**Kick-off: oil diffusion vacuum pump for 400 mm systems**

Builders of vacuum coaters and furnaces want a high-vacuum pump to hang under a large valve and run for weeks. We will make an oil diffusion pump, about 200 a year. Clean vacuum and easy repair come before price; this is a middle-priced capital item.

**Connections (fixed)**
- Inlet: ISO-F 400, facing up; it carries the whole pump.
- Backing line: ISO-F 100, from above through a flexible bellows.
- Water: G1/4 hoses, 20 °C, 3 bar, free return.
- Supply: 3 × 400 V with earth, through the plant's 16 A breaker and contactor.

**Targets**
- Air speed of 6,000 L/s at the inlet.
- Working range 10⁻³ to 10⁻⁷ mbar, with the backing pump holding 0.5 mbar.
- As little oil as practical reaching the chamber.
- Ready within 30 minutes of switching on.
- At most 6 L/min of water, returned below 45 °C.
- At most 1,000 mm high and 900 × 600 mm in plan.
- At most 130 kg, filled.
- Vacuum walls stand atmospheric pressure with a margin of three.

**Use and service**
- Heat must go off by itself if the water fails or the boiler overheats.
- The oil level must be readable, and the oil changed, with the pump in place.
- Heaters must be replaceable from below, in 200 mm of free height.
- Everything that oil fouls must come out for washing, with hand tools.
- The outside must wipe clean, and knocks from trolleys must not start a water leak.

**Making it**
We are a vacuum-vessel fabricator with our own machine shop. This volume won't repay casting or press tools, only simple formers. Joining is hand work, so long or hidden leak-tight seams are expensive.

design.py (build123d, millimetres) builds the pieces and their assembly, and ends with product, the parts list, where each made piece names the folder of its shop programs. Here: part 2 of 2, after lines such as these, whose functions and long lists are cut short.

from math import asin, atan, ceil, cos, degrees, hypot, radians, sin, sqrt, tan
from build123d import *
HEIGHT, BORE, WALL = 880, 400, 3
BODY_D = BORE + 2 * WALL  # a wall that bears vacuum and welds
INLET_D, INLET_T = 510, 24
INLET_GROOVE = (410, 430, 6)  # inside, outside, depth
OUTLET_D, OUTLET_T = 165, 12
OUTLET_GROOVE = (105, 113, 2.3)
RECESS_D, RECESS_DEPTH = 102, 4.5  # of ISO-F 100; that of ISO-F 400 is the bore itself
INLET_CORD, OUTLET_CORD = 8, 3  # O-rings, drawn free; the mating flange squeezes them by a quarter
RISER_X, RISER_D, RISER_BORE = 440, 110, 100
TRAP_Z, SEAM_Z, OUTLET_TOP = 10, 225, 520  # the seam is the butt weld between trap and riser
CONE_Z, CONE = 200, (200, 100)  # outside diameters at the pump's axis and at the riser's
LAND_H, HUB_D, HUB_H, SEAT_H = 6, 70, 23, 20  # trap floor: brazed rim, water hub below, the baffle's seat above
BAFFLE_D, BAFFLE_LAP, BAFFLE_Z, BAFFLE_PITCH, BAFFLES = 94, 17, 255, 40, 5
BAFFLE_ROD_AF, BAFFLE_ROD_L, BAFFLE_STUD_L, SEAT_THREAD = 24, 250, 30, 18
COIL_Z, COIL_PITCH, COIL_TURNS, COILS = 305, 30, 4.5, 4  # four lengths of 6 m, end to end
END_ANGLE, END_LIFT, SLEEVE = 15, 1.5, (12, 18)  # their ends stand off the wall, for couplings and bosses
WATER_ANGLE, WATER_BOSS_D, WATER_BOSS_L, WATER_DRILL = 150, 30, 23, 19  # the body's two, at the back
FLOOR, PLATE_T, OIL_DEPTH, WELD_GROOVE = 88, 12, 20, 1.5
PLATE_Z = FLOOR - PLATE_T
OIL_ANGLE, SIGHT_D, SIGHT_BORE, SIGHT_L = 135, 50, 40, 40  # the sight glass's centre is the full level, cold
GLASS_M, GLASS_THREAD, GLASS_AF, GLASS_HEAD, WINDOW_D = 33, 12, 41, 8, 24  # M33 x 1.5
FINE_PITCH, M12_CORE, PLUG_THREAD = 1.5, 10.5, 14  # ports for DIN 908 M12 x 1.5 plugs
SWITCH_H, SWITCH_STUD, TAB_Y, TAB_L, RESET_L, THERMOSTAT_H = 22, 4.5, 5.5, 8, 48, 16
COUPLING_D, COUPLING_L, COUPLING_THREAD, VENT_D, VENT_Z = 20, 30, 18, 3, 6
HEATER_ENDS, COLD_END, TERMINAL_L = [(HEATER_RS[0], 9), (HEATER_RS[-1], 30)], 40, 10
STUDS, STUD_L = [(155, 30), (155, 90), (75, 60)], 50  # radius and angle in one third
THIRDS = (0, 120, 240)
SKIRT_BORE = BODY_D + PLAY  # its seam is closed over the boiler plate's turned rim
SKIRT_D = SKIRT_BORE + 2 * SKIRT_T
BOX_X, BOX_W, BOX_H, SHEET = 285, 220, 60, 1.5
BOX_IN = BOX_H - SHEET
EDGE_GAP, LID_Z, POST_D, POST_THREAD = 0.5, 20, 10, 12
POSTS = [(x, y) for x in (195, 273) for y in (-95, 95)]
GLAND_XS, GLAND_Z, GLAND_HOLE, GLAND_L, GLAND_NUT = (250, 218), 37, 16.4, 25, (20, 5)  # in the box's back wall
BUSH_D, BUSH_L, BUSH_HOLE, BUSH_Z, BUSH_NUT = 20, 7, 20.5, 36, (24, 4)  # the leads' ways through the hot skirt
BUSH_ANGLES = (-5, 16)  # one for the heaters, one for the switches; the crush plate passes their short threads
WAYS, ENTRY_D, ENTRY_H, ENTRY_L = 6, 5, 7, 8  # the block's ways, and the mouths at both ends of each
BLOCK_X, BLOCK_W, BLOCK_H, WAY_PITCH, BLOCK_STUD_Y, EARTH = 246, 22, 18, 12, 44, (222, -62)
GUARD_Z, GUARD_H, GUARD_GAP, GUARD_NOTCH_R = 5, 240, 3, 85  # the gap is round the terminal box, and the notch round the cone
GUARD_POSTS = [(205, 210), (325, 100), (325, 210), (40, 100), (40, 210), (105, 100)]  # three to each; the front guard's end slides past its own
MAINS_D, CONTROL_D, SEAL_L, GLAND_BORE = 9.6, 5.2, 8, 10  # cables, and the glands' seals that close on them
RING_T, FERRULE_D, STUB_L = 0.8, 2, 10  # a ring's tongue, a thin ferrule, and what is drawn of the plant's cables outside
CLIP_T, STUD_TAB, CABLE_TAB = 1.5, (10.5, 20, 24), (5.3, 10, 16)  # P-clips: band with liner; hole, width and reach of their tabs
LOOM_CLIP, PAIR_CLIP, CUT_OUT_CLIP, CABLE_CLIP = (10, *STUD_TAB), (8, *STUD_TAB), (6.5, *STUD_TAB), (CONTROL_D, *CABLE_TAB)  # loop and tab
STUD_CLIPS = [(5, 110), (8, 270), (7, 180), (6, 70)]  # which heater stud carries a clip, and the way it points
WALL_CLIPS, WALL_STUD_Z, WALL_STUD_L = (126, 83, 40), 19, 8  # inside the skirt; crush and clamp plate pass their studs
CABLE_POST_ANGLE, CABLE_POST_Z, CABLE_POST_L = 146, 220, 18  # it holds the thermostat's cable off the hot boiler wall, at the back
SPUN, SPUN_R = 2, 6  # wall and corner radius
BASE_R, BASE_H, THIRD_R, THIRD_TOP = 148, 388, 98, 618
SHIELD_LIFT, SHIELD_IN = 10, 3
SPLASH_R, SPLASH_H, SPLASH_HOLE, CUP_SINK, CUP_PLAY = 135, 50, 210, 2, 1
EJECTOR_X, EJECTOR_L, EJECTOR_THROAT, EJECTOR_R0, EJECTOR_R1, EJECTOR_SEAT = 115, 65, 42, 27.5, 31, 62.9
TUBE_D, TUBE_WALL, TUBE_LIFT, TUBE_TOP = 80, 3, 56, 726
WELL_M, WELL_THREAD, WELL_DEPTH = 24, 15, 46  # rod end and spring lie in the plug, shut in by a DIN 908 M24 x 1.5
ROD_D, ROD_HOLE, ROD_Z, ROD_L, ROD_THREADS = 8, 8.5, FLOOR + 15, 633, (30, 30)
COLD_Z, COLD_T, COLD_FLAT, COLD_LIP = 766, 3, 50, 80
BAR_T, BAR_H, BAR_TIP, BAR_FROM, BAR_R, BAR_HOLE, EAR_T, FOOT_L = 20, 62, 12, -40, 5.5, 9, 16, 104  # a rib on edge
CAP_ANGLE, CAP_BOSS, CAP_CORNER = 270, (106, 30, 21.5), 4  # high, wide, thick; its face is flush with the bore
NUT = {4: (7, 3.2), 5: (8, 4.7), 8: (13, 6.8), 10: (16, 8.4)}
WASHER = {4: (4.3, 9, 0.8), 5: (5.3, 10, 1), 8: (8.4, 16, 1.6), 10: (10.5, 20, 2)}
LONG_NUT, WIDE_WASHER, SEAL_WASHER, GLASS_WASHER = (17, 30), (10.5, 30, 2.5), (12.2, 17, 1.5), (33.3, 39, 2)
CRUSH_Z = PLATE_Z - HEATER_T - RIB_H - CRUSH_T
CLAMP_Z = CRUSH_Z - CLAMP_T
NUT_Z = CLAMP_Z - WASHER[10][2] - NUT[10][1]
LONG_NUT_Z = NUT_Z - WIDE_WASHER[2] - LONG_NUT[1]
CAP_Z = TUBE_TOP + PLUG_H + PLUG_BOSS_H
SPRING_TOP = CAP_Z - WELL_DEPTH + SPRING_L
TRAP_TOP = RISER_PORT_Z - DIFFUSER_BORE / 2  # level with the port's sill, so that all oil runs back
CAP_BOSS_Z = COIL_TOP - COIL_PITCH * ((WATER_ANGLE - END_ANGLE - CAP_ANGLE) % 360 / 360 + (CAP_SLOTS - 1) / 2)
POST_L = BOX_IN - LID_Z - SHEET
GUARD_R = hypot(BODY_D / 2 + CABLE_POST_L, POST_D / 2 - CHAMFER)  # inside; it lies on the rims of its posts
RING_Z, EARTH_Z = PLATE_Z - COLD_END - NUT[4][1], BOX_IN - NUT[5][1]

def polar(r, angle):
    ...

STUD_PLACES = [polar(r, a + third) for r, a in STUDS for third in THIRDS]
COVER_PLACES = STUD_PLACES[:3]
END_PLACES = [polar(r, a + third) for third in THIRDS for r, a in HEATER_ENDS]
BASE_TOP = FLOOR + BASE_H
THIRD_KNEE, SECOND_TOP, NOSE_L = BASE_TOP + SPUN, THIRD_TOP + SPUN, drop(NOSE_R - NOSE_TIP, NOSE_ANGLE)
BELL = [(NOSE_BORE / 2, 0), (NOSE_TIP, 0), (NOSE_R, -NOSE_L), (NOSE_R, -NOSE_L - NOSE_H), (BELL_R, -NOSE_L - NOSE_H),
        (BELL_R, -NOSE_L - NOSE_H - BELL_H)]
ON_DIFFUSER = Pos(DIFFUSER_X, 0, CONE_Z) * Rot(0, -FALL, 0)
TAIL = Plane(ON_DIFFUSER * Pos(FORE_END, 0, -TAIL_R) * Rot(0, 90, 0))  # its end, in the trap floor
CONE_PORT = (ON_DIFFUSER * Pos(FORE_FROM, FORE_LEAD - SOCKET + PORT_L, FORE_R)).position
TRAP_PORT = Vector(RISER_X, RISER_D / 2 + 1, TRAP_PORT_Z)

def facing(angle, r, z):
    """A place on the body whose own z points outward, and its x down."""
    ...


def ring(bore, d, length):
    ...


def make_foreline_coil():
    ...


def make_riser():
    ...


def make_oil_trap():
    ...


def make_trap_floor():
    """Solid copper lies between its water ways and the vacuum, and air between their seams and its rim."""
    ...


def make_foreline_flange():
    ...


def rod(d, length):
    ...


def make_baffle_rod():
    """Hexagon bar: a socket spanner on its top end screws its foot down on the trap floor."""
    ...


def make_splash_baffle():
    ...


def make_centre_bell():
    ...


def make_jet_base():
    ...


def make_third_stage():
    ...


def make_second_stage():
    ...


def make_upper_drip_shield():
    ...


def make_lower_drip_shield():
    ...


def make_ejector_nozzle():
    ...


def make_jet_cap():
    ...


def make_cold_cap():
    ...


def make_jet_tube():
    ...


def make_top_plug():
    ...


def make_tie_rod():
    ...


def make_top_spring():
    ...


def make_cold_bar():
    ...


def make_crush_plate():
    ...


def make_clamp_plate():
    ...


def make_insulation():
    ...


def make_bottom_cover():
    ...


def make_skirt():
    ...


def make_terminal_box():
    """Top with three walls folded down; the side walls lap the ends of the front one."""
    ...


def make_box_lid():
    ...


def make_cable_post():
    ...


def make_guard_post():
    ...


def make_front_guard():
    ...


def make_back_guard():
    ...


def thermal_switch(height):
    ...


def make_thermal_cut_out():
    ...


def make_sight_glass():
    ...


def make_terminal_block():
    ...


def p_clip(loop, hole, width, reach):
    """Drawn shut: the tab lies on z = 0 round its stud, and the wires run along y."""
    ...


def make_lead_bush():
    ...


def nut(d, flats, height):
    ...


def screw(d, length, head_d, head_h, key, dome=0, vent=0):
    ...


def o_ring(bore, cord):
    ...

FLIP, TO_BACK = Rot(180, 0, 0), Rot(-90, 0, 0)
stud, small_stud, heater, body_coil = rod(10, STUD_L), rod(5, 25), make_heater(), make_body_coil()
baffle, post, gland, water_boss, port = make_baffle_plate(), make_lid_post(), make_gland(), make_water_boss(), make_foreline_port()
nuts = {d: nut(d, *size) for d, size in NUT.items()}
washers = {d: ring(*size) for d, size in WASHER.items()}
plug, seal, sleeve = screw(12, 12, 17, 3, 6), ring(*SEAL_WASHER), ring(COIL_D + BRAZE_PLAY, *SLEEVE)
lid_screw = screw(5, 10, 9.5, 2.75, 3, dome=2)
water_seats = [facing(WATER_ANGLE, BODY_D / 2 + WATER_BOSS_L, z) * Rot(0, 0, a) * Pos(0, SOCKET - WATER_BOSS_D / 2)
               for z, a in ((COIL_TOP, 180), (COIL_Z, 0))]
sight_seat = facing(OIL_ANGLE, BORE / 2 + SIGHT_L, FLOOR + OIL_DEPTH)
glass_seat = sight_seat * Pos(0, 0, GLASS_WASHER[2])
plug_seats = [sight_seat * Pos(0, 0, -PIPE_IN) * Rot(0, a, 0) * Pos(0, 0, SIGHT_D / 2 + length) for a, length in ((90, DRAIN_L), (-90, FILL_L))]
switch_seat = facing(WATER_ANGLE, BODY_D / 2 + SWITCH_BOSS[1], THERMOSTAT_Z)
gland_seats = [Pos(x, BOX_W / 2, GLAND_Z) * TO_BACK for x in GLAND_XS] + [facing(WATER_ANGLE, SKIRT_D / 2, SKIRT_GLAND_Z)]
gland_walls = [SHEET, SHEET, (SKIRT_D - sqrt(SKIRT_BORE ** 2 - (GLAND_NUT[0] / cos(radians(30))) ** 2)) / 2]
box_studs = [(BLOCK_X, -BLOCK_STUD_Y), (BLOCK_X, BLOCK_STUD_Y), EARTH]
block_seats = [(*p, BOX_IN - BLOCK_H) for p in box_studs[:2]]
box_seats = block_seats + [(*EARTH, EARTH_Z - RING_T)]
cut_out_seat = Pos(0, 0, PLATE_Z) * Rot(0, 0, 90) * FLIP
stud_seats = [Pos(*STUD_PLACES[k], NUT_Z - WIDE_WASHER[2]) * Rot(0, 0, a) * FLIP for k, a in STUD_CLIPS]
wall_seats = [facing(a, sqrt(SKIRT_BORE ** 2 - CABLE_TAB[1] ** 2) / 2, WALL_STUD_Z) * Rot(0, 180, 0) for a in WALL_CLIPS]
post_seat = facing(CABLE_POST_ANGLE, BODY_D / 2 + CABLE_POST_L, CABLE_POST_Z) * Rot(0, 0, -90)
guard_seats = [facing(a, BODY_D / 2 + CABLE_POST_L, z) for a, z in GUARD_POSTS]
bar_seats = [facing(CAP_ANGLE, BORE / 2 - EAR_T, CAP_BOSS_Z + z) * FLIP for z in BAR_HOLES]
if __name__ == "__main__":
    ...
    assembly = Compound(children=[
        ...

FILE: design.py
        ON_DIFFUSER * make_foreline_coil(),  # Foreline coil-1
        *[Pos(p) * TO_BACK * port for p in (TRAP_PORT, CONE_PORT)],  # Foreline port
        Pos(RISER_X, 0, TRAP_Z) * make_oil_trap(),  # Oil trap-1
        Pos(RISER_X, 0, TRAP_TOP) * make_trap_floor(),  # Trap floor-1
        Pos(RISER_X, 0, SEAM_Z) * make_riser(),  # Riser-1
        Pos(RISER_X, 0, OUTLET_TOP - OUTLET_T) * make_foreline_flange(),  # Foreline flange-1
        Pos(RISER_X, 0, TRAP_TOP + SEAT_H) * make_baffle_rod(),  # Baffle rod-1
        Pos(RISER_X, 0, TRAP_TOP + SEAT_H - BAFFLE_STUD_L / 2) * rod(10, BAFFLE_STUD_L),  # Baffle stud-1
        *[Pos(RISER_X, 0, BAFFLE_Z + k * BAFFLE_PITCH) * Rot(0, 0, 180 * k) * baffle for k in range(BAFFLES)],  # Baffle plate
        make_skirt(),  # Skirt-1
        make_terminal_box(),  # Terminal box-1
        *[Pos(*p, BOX_IN - POST_L) * FLIP * post for p in POSTS],  # Lid post
        Pos(0, 0, LID_Z) * make_box_lid(),  # Box lid-1
        *[Pos(*p, LID_Z) * FLIP * lid_screw for p in POSTS],  # Lid screw
        *[place * gland for place in gland_seats],  # Cable gland
        *[place * Pos(0, 0, -wall) * FLIP * nut(16, *GLAND_NUT) for place, wall in zip(gland_seats, gland_walls)],  # Gland nut
        *[place * Pos(0, 0, GLAND_L - SEAL_L) * ring(CONTROL_D, MAINS_D, SEAL_L) for place in gland_seats[1:]],  # Gland seal
        *[Pos(*p, BOX_IN) * FLIP * small_stud for p in box_studs],  # Box stud
        Pos(BLOCK_X, 0, BOX_IN) * make_terminal_block(),  # Terminal block-1
        *[Pos(*p) * FLIP * washers[5] for p in block_seats],  # Box washer
        Pos(*box_seats[2]) * FLIP * washers[5],  # Lock washer-1
        *[Pos(x, y, z - WASHER[5][2]) * FLIP * nuts[5] for x, y, z in box_seats],  # Box nut
        Pos(*EARTH, EARTH_Z) * nuts[5],  # Earth nut-1
        *[facing(a, SKIRT_D / 2, BUSH_Z) * make_lead_bush() for a in BUSH_ANGLES],  # Lead bush
        *[facing(a, sqrt(SKIRT_BORE ** 2 - BUSH_NUT[0] ** 2) / 2, BUSH_Z) * FLIP * nut(BUSH_D, *BUSH_NUT) for a in BUSH_ANGLES],  # Bush nut
        *[Pos(*p, PLATE_Z) * FLIP * stud for p in STUD_PLACES],  # Heater stud
        *[Pos(0, 0, PLATE_Z) * Rot(0, 0, a) * heater for a in THIRDS],  # Heater
        switch_seat * thermal_switch(THERMOSTAT_H),  # Thermostat-1
        cut_out_seat * make_thermal_cut_out(),  # Thermal cut-out-1
        Pos(0, 0, CRUSH_Z) * make_crush_plate(),  # Crush plate-1
        Pos(0, 0, CLAMP_Z) * make_clamp_plate(),  # Clamp plate-1
        *[Pos(*p, CLAMP_Z) * FLIP * washers[10] for p in STUD_PLACES],  # Clamp washer
        *[Pos(*p, NUT_Z) * nuts[10] for p in STUD_PLACES],  # Clamp nut
        Pos(0, 0, NUT_Z) * make_insulation(),  # Insulation-1
        *[Pos(*p, NUT_Z) * FLIP * ring(*WIDE_WASHER) for p in COVER_PLACES + [STUD_PLACES[k] for k, _ in STUD_CLIPS]],  # Wide washer
        *[Pos(*p, LONG_NUT_Z) * nut(10, *LONG_NUT) for p in COVER_PLACES],  # Coupling nut
        *[Pos(*p, z) * nuts[4] for z in (RING_Z, RING_Z - RING_T - WASHER[4][2] - NUT[4][1]) for p in END_PLACES],  # Terminal nut
        *[Pos(*p, RING_Z - RING_T) * FLIP * washers[4] for p in END_PLACES],  # Terminal washer
        *[place * p_clip(*LOOM_CLIP) for place in stud_seats[:2]],  # Loom clip
        stud_seats[2] * p_clip(*PAIR_CLIP),  # Pair clip-1
        stud_seats[3] * p_clip(*CUT_OUT_CLIP),  # Cut-out clip-1
        *[place * Pos(0, 0, CLIP_T) * nuts[10] for place in stud_seats],  # Clip nut
        post_seat * make_cable_post(),  # Cable post-1
        *[place * make_guard_post() for place in guard_seats],  # Guard post
        Pos(0, 0, GUARD_Z) * make_front_guard(),  # Front guard-1
        Pos(0, 0, GUARD_Z) * make_back_guard(),  # Back guard-1
        *[place * Pos(0, 0, GUARD_R + SHEET - BODY_D / 2 - CABLE_POST_L) * lid_screw for place in guard_seats],  # Guard screw
        *[facing(a, SKIRT_BORE / 2, WALL_STUD_Z) * FLIP * rod(5, WALL_STUD_L) for a in WALL_CLIPS],  # Skirt stud
        *[place * p_clip(*CABLE_CLIP) for place in (post_seat, *wall_seats)],  # Cable clip
        post_seat * Pos(0, 0, CLIP_T) * lid_screw,  # Clip screw-1
        *[place * Pos(0, 0, CLIP_T) * nuts[5] for place in wall_seats],  # Skirt nut
        Pos(0, 0, LONG_NUT_Z - SHEET) * make_bottom_cover(),  # Bottom cover-1
        *[Pos(*p, LONG_NUT_Z - SHEET) * FLIP * screw(10, 12, 17.5, 5.5, 6, dome=4.5) for p in COVER_PLACES],  # Cover screw
        *[place * seal for place in plug_seats],  # Plug washer
        *[place * Pos(0, 0, SEAL_WASHER[2]) * plug for place in plug_seats],  # Oil plug
        sight_seat * ring(*GLASS_WASHER),  # Glass washer-1
        glass_seat * make_sight_glass(),  # Sight glass-1
        glass_seat * Pos(0, 0, -1) * rod(WINDOW_D, GLASS_HEAD),  # Sight window-1
        Pos(0, 0, ROD_Z) * make_tie_rod(),  # Tie rod-1
        Pos(0, 0, FLOOR - CUP_SINK - BELL[-1][1]) * make_centre_bell(),  # Centre bell-1
        Pos(0, 0, FLOOR - CUP_SINK + SPLASH_H) * make_splash_baffle(),  # Splash baffle-1
        Pos(0, 0, BASE_TOP) * make_jet_base(),  # Jet base-1
        Pos(EJECTOR_X, 0, CONE_Z) * Rot(0, -90, 0) * make_ejector_nozzle(),  # Ejector nozzle-1
        Pos(0, 0, THIRD_TOP) * make_third_stage(),  # Third stage-1
        Pos(0, 0, THIRD_KNEE + SHIELD_LIFT) * make_lower_drip_shield(),  # Lower drip shield-1
        Pos(0, 0, FLOOR + TUBE_LIFT) * make_jet_tube(),  # Jet tube-1
        Pos(0, 0, SECOND_TOP) * make_second_stage(),  # Second stage-1
        Pos(0, 0, SECOND_TOP + SHIELD_LIFT) * make_upper_drip_shield(),  # Upper drip shield-1
        Pos(0, 0, TUBE_TOP) * make_top_plug(),  # Top plug-1
        Pos(0, 0, CAP_Z) * make_jet_cap(),  # Jet cap-1
        Pos(0, 0, CAP_Z + SPUN) * screw(WELL_M, 14, 29, 4, 12),  # Cap screw-1
        Pos(0, 0, CAP_Z - WELL_DEPTH) * make_top_spring(),  # Top spring-1
        *[place * washers[8] for place in (Pos(0, 0, SPRING_TOP), *bar_seats)],  # Stack washer
        *[Pos(0, 0, z) * nuts[8] for z in (FLOOR + COUPLING_L, SPRING_TOP + WASHER[8][2])],  # Rod nut
        Pos(0, 0, COLD_Z) * make_cold_cap(),  # Cold cap-1
        Rot(0, 0, CAP_ANGLE) * Pos(0, BAR_T / 2, CAP_BOSS_Z) * Rot(90, 0, 0) * make_cold_bar(),  # Cold bar-1
        *[place * Pos(0, 0, WASHER[8][2]) * screw(8, 30, 13, 8, 6, vent=2) for place in bar_seats],  # Bar screw
        Pos(0, 0, HEIGHT - INLET_GROOVE[2] + INLET_CORD / 2) * o_ring(INLET_GROOVE[0], INLET_CORD),  # Inlet O-ring-1
        Pos(RISER_X, 0, OUTLET_TOP - OUTLET_GROOVE[2] + OUTLET_CORD / 2) * o_ring(OUTLET_GROOVE[0], OUTLET_CORD),  # Foreline O-ring-1
    ])

    STEEL, ALLOY, BLACK = "stainless steel 304", "aluminium 3003-H14", "#333333 paint"
    GLAND = "cable gland M16x1.5, metal insert, silicone seal, 200 C"
    HOT_CLIP = "P-clip {} mm, hole {}, stainless band {} wide, glass-cloth liner, 500 C"
    SIGHT_GLASS = "metal-fused oil sight glass M33x1.5, 280 C, vacuum-tight"

    def made(name, material=STEEL, finish="stainless steel", **more):
        return {name: {"folder": name.lower().replace(" ", "_"), "material": material, "finish": finish, **more}}

    def thread(male, d, pitch, z0, z1):
        return {"threads": [{"male": male, "d": d, "pitch": pitch, "from": [0, 0, z0], "to": [0, 0, z1]}]}

    def bought(name, what, material=STEEL, finish="stainless steel", **more):
        return {name: {"bought": what, "material": material, "finish": finish, **more}}

    def copies(name, count):
        return [f"{name}-{k + 1}" for k in range(count)]

    def put(way, travel, *names):
        return [{"put": [n] if isinstance(n, str) else n, "from": way, "travel": travel} for n in names]

    def group(name, first, *steps):
        return [{"group": name, "steps": [{"put": [first]}, *steps]}]

    ABOVE, BELOW, RIGHT, LEFT, BEHIND, AHEAD = [0, 0, 1], [0, 0, -1], [1, 0, 0], [-1, 0, 0], [0, 1, 0], [0, -1, 0]
    TO_WATER, TO_OIL, DOWN_DIFFUSER = [*polar(1, WATER_ANGLE), 0], [*polar(1, OIL_ANGLE), 0], list(-TAIL.z_dir)
    along_coil = [[*polar(2 * SLEEVE[1], WATER_ANGLE + 90 + k * 360 * COIL_TURNS), 0] for k in range(COILS + 1)]
    pieces = {}
    for name in ("Inlet flange", "Barrel", "Water boss", "Switch boss", "Boiler plate", "Switch shield", "Sight boss", "Drain pipe", "Fill pipe",
                 "Rod coupling", "Stack key", "Diffuser", "Foreline port", "Riser", "Foreline flange", "Terminal box",
                 "Lid post", "Box lid", "Crush plate", "Clamp plate", "Bottom cover", "Tie rod", "Top spring", "Front guard", "Back guard"):
        pieces |= made(name)
    for name in ("Body coil", "Foreline coil", "Cap boss", "Trap floor"):
        pieces |= made(name, "copper", "copper")
    for name in ("Cold cap", "Cold bar", "Baffle rod", "Baffle plate"):
        pieces |= made(name, "copper", "nickel")
    for name in ("Body tube", "Ejector cone", "Oil trap", "Skirt"):  # heat-resistant paint on what is seen of them only; the rest is bare
        pieces |= made(name, finish=BLACK, inside="stainless steel")
    for name in ("Centre bell", "Splash baffle", "Jet base", "Ejector nozzle", "Third stage", "Lower drip shield", "Second stage",
                 "Upper drip shield", "Jet cap"):
        pieces |= made(name, ALLOY, "aluminium")

    # ---- Wiring
    def heading(angle):
        return [*polar(1, angle), 0]

    def spot(angle, r, z, aside=0):
        return list((facing(angle, r, z) * Pos(0, aside)).position)

    def in_block(ways, side, by="ferrule", aside=0, **more):
        """The pump's own wires enter the block's ways at side -1, and the plant's at side 1."""
        x, z = BLOCK_X + side * BLOCK_W / 2, BOX_IN - BLOCK_H + ENTRY_H
        ys = [(way - (WAYS + 1) / 2) * WAY_PITCH + aside for way in ways]
        return {"on": "Terminal block-1", "by": f"{by} uninsulated", "at": [x, sum(ys) / len(ys), z], "out": [side, 0, 0], "row": BEHIND,
                "pins": {str(way): [x, y, z] for way, y in zip(ways, ys)}, **more}

    def in_clip(name, nut, seat, size):
        loop, _, _, reach = size
        return {"by": name, "after": nut, "at": list((seat * Pos(reach, 0, CLIP_T + loop / 2)).position), "along": list(Plane(seat).y_dir)}

    def in_gland(name, seat):
        return {"by": name, "at": list((seat * Pos(0, 0, GLAND_L - SEAL_L / 2)).position), "along": list(Plane(seat).z_dir)}

    def from_plant(x):
        return {"plant": {"by": "open", "at": [x, BOX_W / 2 + GLAND_L + STUB_L, GLAND_Z], "out": AHEAD},
                "strip": {"by": "strip", "at": [x + 6, BOX_W / 2 - 35, GLAND_Z], "along": heading(295)}}

    def stripped(start, d, mm2, kind, cores):
        """A cable whose cores go on from the end of its jacket: net, terminal, colour and amps of each."""
        return {"cables": [{"kind": f"{len(cores)}x{mm2} {kind} cable", "d": d, "from": start, "to": "strip",
                            "cores": [[net, str(k), str(k), colour, amps] for k, (net, _, colour, amps) in enumerate(cores, 1)]}],
                "wires": [[net, f"strip.{k}", end, f"{mm2} mm2 {kind} {colour}", amps] for k, (net, end, colour, amps) in enumerate(cores, 1)]}

    # Ways 1 to 3 of the block feed the heaters in delta; 4 to 6 put cut-out and thermostat in series with the plant's contactor coil
    HEATER_AMPS, LINE_AMPS, COIL_AMPS = 5, 8.7, 0.5
    HOT_WIRE = "nickel 600 V mica and glass braid white"  # for 450 C; its sleeves and their bindings are glass, too
    heater_bush, switch_bush = BUSH_ANGLES
    heater_loom = {  # a is a heater's outer pin, b its inner one; each ring lies between two nuts, under a spring washer
        "name": "Heater loom", "after": "Loom clip-1",
        "ends": {"block": in_block((1, 2, 3), -1, "ferrule twin"),
                 **{f"h{k // 2 + 1}{'ab'[k % 2]}": {"on": f"Heater-{k // 2 + 1}", "by": "ring M4 uninsulated nickel", "at": [*p, RING_Z],
                                                    "out": heading(a), "row": BELOW}
                    for k, (p, a) in enumerate(zip(END_PLACES, (230, 290, 275, 170, 50, 270)))}},
        "holds": {"fork": {"at": spot(heater_bush, 180, BUSH_Z - 1), "along": heading(190)},
                  "c1": in_clip("Loom clip-1", "Clip nut-1", stud_seats[0], LOOM_CLIP),
                  "c2": in_clip("Loom clip-2", "Clip nut-2", stud_seats[1], LOOM_CLIP),
                  "c3": in_clip("Pair clip-1", "Clip nut-3", stud_seats[2], PAIR_CLIP)},
        "runs": [{"via": ["block", 55, spot(heater_bush, SKIRT_D / 2, BUSH_Z), "fork", 69, "c1", 96, "c2", 188, [-60, -70, BUSH_Z], "c3"],
                  "cover": "white sleeve"},
                 ["fork", 48, "h1a"], ["c1", 125, "h1b"], ["c2", 122, "h3a"], ["c2", 54, "h3b"], ["c3", 128, "h2a"], ["c3", 61, "h2b"]],
        "wires": [[f"L{way}", f"block.{way}", f"{end}.1", f"2.5 mm2 {HOT_WIRE}", HEATER_AMPS]
                  for way, ends in enumerate((("h3b", "h1a"), ("h1b", "h2a"), ("h2b", "h3a")), 1) for end in ends]}
    cut_out_leads = {  # they pass the reset pin on both sides, and share way 5 with the thermostat
        "name": "Cut-out leads", "after": "Cut-out clip-1",
        "ends": {"block": in_block((4, 5), -1, aside=-FERRULE_D / 2),
                 **{n: {"on": "Thermal cut-out-1", "by": "spade 6.3 uninsulated nickel", "out": BELOW,
                        "at": list((cut_out_seat * Pos(0, y, SWITCH_H + TAB_L)).position)} for n, y in (("tab1", TAB_Y), ("tab2", -TAB_Y))}},
        "holds": {"fork": {"at": [0, 35, 26], "along": BEHIND}, "c1": in_clip("Cut-out clip-1", "Clip nut-4", stud_seats[3], CUT_OUT_CLIP),
                  "tail": {"at": spot(switch_bush, SKIRT_D / 2 + 12, BUSH_Z, -6), "along": heading(-20)}},
        "runs": [["tab1", 46, "fork"], ["tab2", 46, "fork"], ["tail", 58, "block"],
                 {"via": ["fork", 86, "c1", 173, [130, 52, BUSH_Z], spot(switch_bush, SKIRT_D / 2, BUSH_Z, -3), "tail"], "cover": "white sleeve"}],
        "wires": [["T1", "block.4", "tab1.1", f"1 mm2 {HOT_WIRE}", COIL_AMPS], ["T2", "block.5", "tab2.1", f"1 mm2 {HOT_WIRE}", COIL_AMPS]]}
    thermostat_cable = {  # bent by hand round the water hose's place, down the back, then along the inside of the skirt, away from the heaters
        "name": "Thermostat cable", "after": "Clip nut-1",
        "ends": {"switch": {"on": "Thermostat-1", "by": "lead", "at": list((switch_seat * Pos(0, 0, THERMOSTAT_H)).position), "out": TO_WATER},
                 "strip": {"by": "strip", "at": spot(switch_bush, SKIRT_D / 2 + 16, BUSH_Z + 2, 2), "along": heading(-5)},
                 "block": in_block((5, 6), -1, aside=FERRULE_D / 2, fitted_in_place=True)},
        "holds": {"post": in_clip("Cable clip-1", "Clip screw-1", post_seat, CABLE_CLIP), "gland": in_gland("Gland seal-2", gland_seats[2]),
                  **{f"c{k}": in_clip(f"Cable clip-{k + 1}", f"Skirt nut-{k}", seat, CABLE_CLIP) for k, seat in enumerate(wall_seats, 1)}},
        "runs": [{"via": ["switch", 161, spot(WATER_ANGLE, 247, 315, -40), "post", 210, spot(WATER_ANGLE, 250, 70, -8), "gland"], "dressed": True},
                 ["gland", 118, "c1", 150, "c2", 150, "c3", 121, spot(25, 174, BUSH_Z), "strip", 52, "block"]],
        **stripped("switch", CONTROL_D, 1, "PTFE", [("T2", "block.5", "black", COIL_AMPS), ("T3", "block.6", "red", COIL_AMPS)])}

    control_cable = {
        "name": "Control cable", "after": "Cover screw-1",
        "ends": {**from_plant(GLAND_XS[1]), "block": in_block((4, 6), 1, fitted_in_place=True)},
        "holds": {"gland": in_gland("Gland seal-1", gland_seats[1])},
        "runs": [["plant", 14, "gland", 57, "strip", 92, [255, 60, 50], "block"]],
        **stripped("plant", CONTROL_D, 1, "PTFE", [("T1", "block.4", "black", COIL_AMPS), ("T3", "block.6", "red", COIL_AMPS)])}
    mains_cable = {  # its earth core goes straight to the stud, and has the most slack, so that it would pull out last
        "name": "Mains cable", "after": "Cover screw-1",
        "ends": {**from_plant(GLAND_XS[0]), "block": in_block((1, 2, 3), 1, fitted_in_place=True),
                 "earth": {"on": "Box stud-3", "by": "ring M5 uninsulated", "at": [*EARTH, EARTH_Z], "out": heading(-30), "row": BELOW,
                           "fitted_in_place": True}},
        "holds": {"gland": in_gland("Cable gland-1", gland_seats[0])},
        "runs": [["plant", 14, "gland", 57, "strip", 108, [275, 30, GLAND_Z], "block"], ["strip", 190, [274, 30, 28], [274, -50, 34], "earth"]],
        **stripped("plant", MAINS_D, 2.5, "silicone", [("L1", "block.1", "brown", LINE_AMPS), ("L2", "block.2", "black", LINE_AMPS),
                                                       ("L3", "block.3", "grey", LINE_AMPS), ("PE", "earth.1", "green-yellow", 0)])}

    product = {
        "name": "Oil diffusion vacuum pump, DN 400",
        "yearly": 200,
        "pieces": {
            **pieces,
            **made("Jet tube", "aluminium 6061-T6", "aluminium"),
            **made("Top plug", "aluminium 6061-T6", "aluminium"),
            **made("Cable post", finish=BLACK),
            **made("Guard post", finish=BLACK),
            **made("Insulation", "ceramic fibre board", "white"),
            **bought("Heater", "tubular heater 400 V 2000 W, flattened nickel-alloy sheath", "nickel alloy 625", grams=300,
                     threads=[{"male": True, "d": 4, "pitch": 0.7, "from": [*p, -COLD_END], "to": [*p, -COLD_END - TERMINAL_L]} for p in END_PLACES[:2]]),
            **bought("Thermostat", "sealed bimetal thermostat 85 C 250 V 10 A, M4 stud, with 1 m of PTFE cable 2x1",
                     **thread(True, 4, 0.7, 0, -SWITCH_STUD)),
            **bought("Thermal cut-out", "ceramic thermal cut-out 300 C 250 V 10 A, manual reset by a long ceramic pin, M4 stud", "ceramic steatite", "white",
                     **thread(True, 4, 0.7, 0, -SWITCH_STUD)),
            **bought("Terminal block", "ceramic terminal block, 6 ways, 500 V 32 A", "ceramic steatite", "white"),
            **bought("Lead bush", "short male conduit bush M20x1.5, rounded bore", "brass C360", "nickel", **thread(True, BUSH_D, 1.5, 0, -BUSH_L)),
            **bought("Bush nut", "gland lock nut M20x1.5", "brass C360", "nickel", **thread(False, BUSH_D, 1.5, 0, BUSH_NUT[1])),
            **bought("Cable gland", GLAND, "brass C360", "nickel",
                     **thread(True, 16, 1.5, 0, -8)),  # for the plant's mains and control cables, and the thermostat's
            **bought("Gland seal", GLAND, "silicone", "black rubber"),  # the reducing seal, for the two thin cables
            **bought("Gland nut", "gland lock nut M16x1.5", "brass C360", "nickel", **thread(False, 16, 1.5, 0, GLAND_NUT[1])),
            **bought("Heater stud", "weld stud ISO 13918 M10x50 A2", **thread(True, 10, 1.5, 0, STUD_L)),
            **bought("Box stud", "weld stud ISO 13918 M5x25 A2", **thread(True, 5, 0.8, 0, 25)),
            **bought("Clamp nut", "ISO4032 M10"), **bought("Clamp washer", "ISO7089 M10"),
            **bought("Rod nut", "ISO4032 M8"), **bought("Stack washer", "ISO7089 M8"),
            **bought("Box nut", "ISO4032 M5"), **bought("Earth nut", "ISO4032 M5"), **bought("Box washer", "ISO7089 M5"),
            **bought("Terminal nut", "ISO4032 M4"), **bought("Terminal washer", "conical spring washer DIN 6796 M4, heat-resistant stainless"),
            **bought("Loom clip", HOT_CLIP.format(*LOOM_CLIP)), **bought("Pair clip", HOT_CLIP.format(*PAIR_CLIP)),
            **bought("Cut-out clip", HOT_CLIP.format(*CUT_OUT_CLIP)),
            **bought("Cable clip", "P-clip 5 mm, hole 5.3, blackened stainless band 10 wide, PTFE liner, 260 C", finish="blackened steel"),
            **bought("Skirt stud", "weld stud ISO 13918 M5x8 A2", **thread(True, 5, 0.8, 0, WALL_STUD_L)),
            **bought("Clip nut", "ISO4032 M10"), **bought("Skirt nut", "ISO4032 M5"), **bought("Clip screw", "ISO7380 M5x10"),
            **bought("Lock washer", "toothed lock washer DIN 6798 M5 A2"),
            **bought("Cover screw", "ISO7380 M10x12"), **bought("Lid screw", "ISO7380 M5x10"),
            **bought("Guard screw", "ISO7380 M5x10"),
            **bought("Bar screw", "vented socket screw M8x30 A2", **thread(True, 8, 1.25, 0, -30)),
            **bought("Baffle stud", "threaded stud DIN 976 M10x30 A2", **thread(True, 10, 1.5, 0, BAFFLE_STUD_L)),
            **bought("Cap screw", "screw plug DIN 908 M24x1.5 A2", **thread(True, WELL_M, FINE_PITCH, 0, -14)),
            **bought("Wide washer", "washer ISO 7093 M10 A2"),
            **bought("Coupling nut", "coupling nut DIN 6334 M10 A2", **thread(False, 10, 1.5, 0, LONG_NUT[1])),
            **bought("Oil plug", "screw plug DIN 908 M12x1.5 A2", **thread(True, 12, FINE_PITCH, 0, -12)),
            **bought("Plug washer", "sealing washer DIN 7603 12x17 copper", "copper", "copper"),
            **bought("Sight glass", SIGHT_GLASS, **thread(True, GLASS_M, FINE_PITCH, 0, -GLASS_THREAD)),
            **bought("Sight window", SIGHT_GLASS, "borosilicate glass 3.3", "clear"),
            **bought("Glass washer", "sealing washer DIN 7603 33x39 copper", "copper", "copper"),
            **bought("Coil coupling", "capillary coupling EN 1254-1, 10 mm", "copper", "copper"),
            **bought("Inlet O-ring", "ORING 410x8", "rubber FKM", "black rubber"),
            **bought("Foreline O-ring", "ORING 105x3", "rubber FKM", "black rubber"),
        },
        "bodies": {"pump": []},
        "stands": False, "mounted": ["Inlet flange-1"],  # at work it hangs under the plant's valve; in store it stands on its skirt
        "joins": [
            # TIG, on the vacuum side wherever the torch gets in: the boiler plate flush in its groove, the diffuser before its cone goes on.
            # The barrel hangs from the inlet flange alone, so that the tube is free to grow
            *[[n, "Boiler plate-1", "weld"] for n in ["Switch shield-1", "Rod coupling-1", "Stack key-1", *copies("Heater stud", 9)]],
            *[[n, "Body tube-1", "weld"] for n in ("Boiler plate-1", "Sight boss-1", "Inlet flange-1", "Diffuser-1", "Ejector cone-1", "Skirt-1")],
            *[[n, "Sight boss-1", "weld"] for n in ("Drain pipe-1", "Fill pipe-1")],
            *[[n, tube, "weld"] for n in ("Diffuser-1", "Ejector cone-1") for tube in ("Oil trap-1", "Riser-1")],
            ["Riser-1", "Oil trap-1", "weld"], ["Foreline flange-1", "Riser-1", "weld"], ["Barrel-1", "Inlet flange-1", "weld"],
            ["Foreline port-2", "Ejector cone-1", "weld"], ["Cable post-1", "Body tube-1", "weld"],
            *[[n, "Body tube-1", "weld"] for n in copies("Guard post", len(GUARD_POSTS))],
            *[[n, "Skirt-1", "weld"] for n in copies("Skirt stud", 3)],
            *[[n, "Terminal box-1", "weld"] for n in ["Skirt-1", *copies("Lid post", 4), *copies("Box stud", 3)]],
            ["Ejector nozzle-1", "Jet base-1", "weld"], ["Lower drip shield-1", "Third stage-1", "weld"],
            ["Second stage-1", "Jet tube-1", "weld"], ["Upper drip shield-1", "Jet tube-1", "weld"],
            # Torch-brazed with a silver alloy free of zinc and cadmium; no seam has water on one side and vacuum on the other
            *[[n, "Body tube-1", "solder"] for n in [*copies("Body coil", COILS), *copies("Water boss", 2), "Switch boss-1", "Cap boss-1"]],
            *[[n, f"Body coil-{k + side}", "solder"] for k, n in enumerate(copies("Coil coupling", COILS - 1)) for side in (1, 2)],
            *[[n, "Body coil-1", "solder"] for n in ("Water boss-2", "Switch boss-1")],
            *[[n, f"Body coil-{COILS}", "solder"] for n in ("Water boss-1", "Cap boss-1")],
            *[[n, "Foreline coil-1", "solder"] for n in ("Diffuser-1", "Trap floor-1", "Foreline port-2")],
            ["Trap floor-1", "Oil trap-1", "solder"], *[["Foreline port-1", n, "solder"] for n in ("Trap floor-1", "Oil trap-1")],
            *[[n, "Baffle rod-1", "solder"] for n in copies("Baffle plate", BAFFLES)], ["Cold bar-1", "Cold cap-1", "solder"],
            ["Centre bell-1", "Boiler plate-1", "rests"], ["Splash baffle-1", "Boiler plate-1", "rests"],
            # The next four are not loose: the top spring presses them together and onto the boiler plate with 65 N
            ["Jet base-1", "Boiler plate-1", "rests"], ["Third stage-1", "Jet base-1", "rests"], ["Second stage-1", "Third stage-1", "rests"],
            ["Top plug-1", "Jet tube-1", "rests"],
            *[["Insulation-1", n, "rests"] for n in copies("Wide washer", 3)],
            ["Inlet O-ring-1", "Inlet flange-1", "rests"], ["Foreline O-ring-1", "Foreline flange-1", "rests"],
        ],
        "order": [
            *group("boiler", "Boiler plate-1", *put(BELOW, 60, "Switch shield-1", copies("Heater stud", 9)), *put(ABOVE, 40, "Rod coupling-1")),
            *group("oil", "Sight boss-1", *put(ABOVE, 20, "Fill pipe-1"), *put(BELOW, 20, "Drain pipe-1")),
            *group("coil", "Body coil-1", {"put": ["Water boss-2"], "path": [along_coil[1], [0, 0, -50]]},
                   *[{"put": [n], "path": [along_coil[k], [0, 0, 50]]} for k in range(1, COILS) for n in (f"Coil coupling-{k}", f"Body coil-{k + 1}")],
                   {"put": ["Water boss-1"], "path": [along_coil[COILS], [0, 0, 50]]}),
            *group("foreline", "Oil trap-1", *put(ABOVE, 40, "Riser-1", "Foreline flange-1"), *put(LEFT, 60, "Diffuser-1"),
                   *put(BELOW, 200, "Trap floor-1"), *put(DOWN_DIFFUSER, 260, "Foreline coil-1"),
                   {"put": ["Ejector cone-1"], "path": [[-50, 0, 0], [-210, 0, 6]]}, *put(BEHIND, 70, copies("Foreline port", 2))),
            *group("box", "Terminal box-1", *put(BELOW, 70, copies("Lid post", 4) + copies("Box stud", 3))),
            *group("skirt", "Skirt-1", *[{"put": [n], "from": heading(a + 180), "travel": 20} for n, a in zip(copies("Skirt stud", 3), WALL_CLIPS)]),
            *group("baffle", "Baffle rod-1", *put(ABOVE, 220, *copies("Baffle plate", BAFFLES))),
            *group("base", "Jet base-1", *put(RIGHT, 120, "Ejector nozzle-1")),
            *group("third", "Third stage-1", *put(ABOVE, 260, "Lower drip shield-1")),
            *group("second", "Jet tube-1", *put(ABOVE, 240, "Second stage-1", "Upper drip shield-1")),
            *group("cold", "Cold cap-1", *put(ABOVE, 30, "Cold bar-1")),
            {"put": ["Body tube-1"]}, *put(ABOVE, 600, "@coil"), *put(BEHIND, 40, "Cap boss-1"), *put(TO_WATER, 30, "Switch boss-1"),
            *put(ABOVE, 30, "Inlet flange-1"), *put(BELOW, HEIGHT, "Barrel-1"), *put(TO_OIL, 60, "@oil"), *put(RIGHT, 100, "@foreline"),
            *put(BELOW, 60, "@boiler"), {"put": ["Stack key-1"], "path": [[-10, 0, 10], [0, 0, HEIGHT]]}, *put(BELOW, 100, "@skirt", "@box"),
            *[step for k, (a, _) in enumerate(GUARD_POSTS, 1) for step in put(heading(a), 20, f"Guard post-{k}")],
            *put(heading(CABLE_POST_ANGLE), 20, "Cable post-1"), *put(BEHIND, 20, "Cable gland-1", ["Cable gland-2", "Gland seal-1"]),
            {"put": copies("Gland nut", 2), "path": [[0, -12, 0], [0, 0, -70]]},
            *put(TO_WATER, 40, ["Cable gland-3", "Gland seal-2"], "Thermostat-1"), *put([-v for v in TO_WATER], 12, "Gland nut-3"),
            *[step for k, a in enumerate(BUSH_ANGLES, 1) for step in put(heading(a), 12, f"Lead bush-{k}") + put(heading(a + 180), 12, f"Bush nut-{k}")],
            *put(BELOW, 100, copies("Heater", 3), "Thermal cut-out-1", "Crush plate-1", "Clamp plate-1",
                 copies("Clamp washer", 9), copies("Clamp nut", 9), "Insulation-1", copies("Wide washer", 3), copies("Coupling nut", 3)),
            # Each clip is sprung over its wires, goes on its stud with them, and is shut by its nut
            *put(BELOW, 70, ["Terminal block-1", "Earth nut-1"], copies("Box washer", 2), copies("Box nut", 2), copies("Terminal nut", 6),
                 copies("Wide washer", 7)[3:], [*copies("Loom clip", 2), "Pair clip-1", "Cut-out clip-1"],
                 copies("Terminal washer", 6), copies("Terminal nut", 12)[6:], copies("Clip nut", 4)),
            *put(heading(CABLE_POST_ANGLE), 20, "Cable clip-1", "Clip screw-1"),
            *[step for k, a in enumerate(WALL_CLIPS, 1) for step in put(heading(a + 180), 10, f"Cable clip-{k + 1}", f"Skirt nut-{k}")],
            *put(BELOW, 70, "Bottom cover-1", copies("Cover screw", 3), "Lock washer-1", "Box nut-3", "Box lid-1", copies("Lid screw", 4)),
            *put(BELOW, 20, "Plug washer-1", "Oil plug-1"), *put(ABOVE, 20, "Plug washer-2", "Oil plug-2"),
            *put(TO_OIL, 20, "Glass washer-1", ["Sight glass-1", "Sight window-1"]),
            *put(AHEAD, 450, "Front guard-1"), *put(BEHIND, 450, "Back guard-1"),
            *[step for k, (a, _) in enumerate(GUARD_POSTS, 1) for step in put(heading(a), 20, f"Guard screw-{k}")],
            *put(ABOVE, HEIGHT, "Tie rod-1", "Rod nut-1", "Centre bell-1", "Splash baffle-1", "@base", "@third", "@second"),
            *put(ABOVE, 200, "Top plug-1", "Top spring-1", "Stack washer-1", "Rod nut-2", "Jet cap-1", "Cap screw-1"),
            {"put": ["@cold"], "path": [[0, 2, 0], [0, 0, 200]]},
            *[{"put": n, "path": [[0, 40, 0], [30, 0, 0], [0, 0, 200]]} for n in (["Stack washer-2", "Stack washer-3"], copies("Bar screw", 2))],
            *put(ABOVE, OUTLET_TOP, "Baffle stud-1", "@baffle", ["Inlet O-ring-1", "Foreline O-ring-1"]),
        ],
        # The oil lies on the plate inside the body tube
        "fills": [{"in": "Boiler plate-1", "of": "silicone oil", "litres": 2.5}],
        # The plant brings a 16 A breaker, the contactor, both heat-resistant cables, and the hoses, one from Water boss-2 to Foreline port-1
        "harnesses": [heater_loom, cut_out_leads, thermostat_cable, control_cable, mains_cable],
        "tolerances": {  # the floors of the seal grooves, from the seal faces
            name: {"general": "ISO 2768-mK", "datums": [[(outside + d) / 4, 0, t], [bore / 2, 0, t - 1]],
                   "features": [{"at": [(inside + outside) / 4, 0, t - depth], "place": 0.05, "ra": 0.8}]}
            for name, d, t, bore, (inside, outside, depth) in (("Inlet flange", INLET_D, INLET_T, BORE, INLET_GROOVE),
                                                               ("Foreline flange", OUTLET_D, OUTLET_T, RECESS_D, OUTLET_GROOVE))},
        "spec": {
            "size": [INLET_D / 2 + RISER_X + OUTLET_D / 2, INLET_D, HEIGHT], "volts": 400, "watts": 6000,
            # The plant brings the flanges' bolts, washers and nuts
            "mates": [["Inlet flange-1", "ISO-F400 flange", [0, 0, HEIGHT], ABOVE],
                      ["Foreline flange-1", "ISO-F100 flange", [RISER_X, 0, OUTLET_TOP], ABOVE],
                      *[[n, "G1/4"] for n in copies("Water boss", 2) + copies("Foreline port", 2)]],
            "vacuum": ["Body tube-1", "Boiler plate-1", "Sight boss-1", "Drain pipe-1", "Fill pipe-1", "Cap boss-1", "Inlet flange-1", "Diffuser-1",
                       "Oil trap-1", "Trap floor-1", "Riser-1", "Foreline flange-1"],
            "wetted": [*copies("Body coil", COILS), *copies("Water boss", 2), "Foreline coil-1", *copies("Foreline port", 2), "Trap floor-1",  # by water
                       "Body tube-1", "Boiler plate-1", "Sight boss-1", "Drain pipe-1", "Fill pipe-1", "Diffuser-1", "Oil trap-1", "Riser-1"],  # by oil
            "mbar": 1e-7, "meets": ["silicone oil", "water"],
            "hot": {n: 550 for n in copies("Heater", 3)},
            "loads": [{"in": n, "bar": 3} for n in ("Body coil-1", "Foreline coil-1")],
            "flows": [*[{"of": "water", "bar": 3, "in": list(a), "out": list(b), "bore": 6}  # 5 l/min; the coldest enters at the inlet and cold cap
                        for a, b in ([(place * Pos(0, 0, -3)).position for place in water_seats], [p - Vector(0, 3) for p in (TRAP_PORT, CONE_PORT)])],
                      {"of": "air", "bar": 0, "in": [0, 0, HEIGHT - 5], "out": [RISER_X, 0, OUTLET_TOP - 5], "bore": 25}],  # under 1 mbar
        },
    }
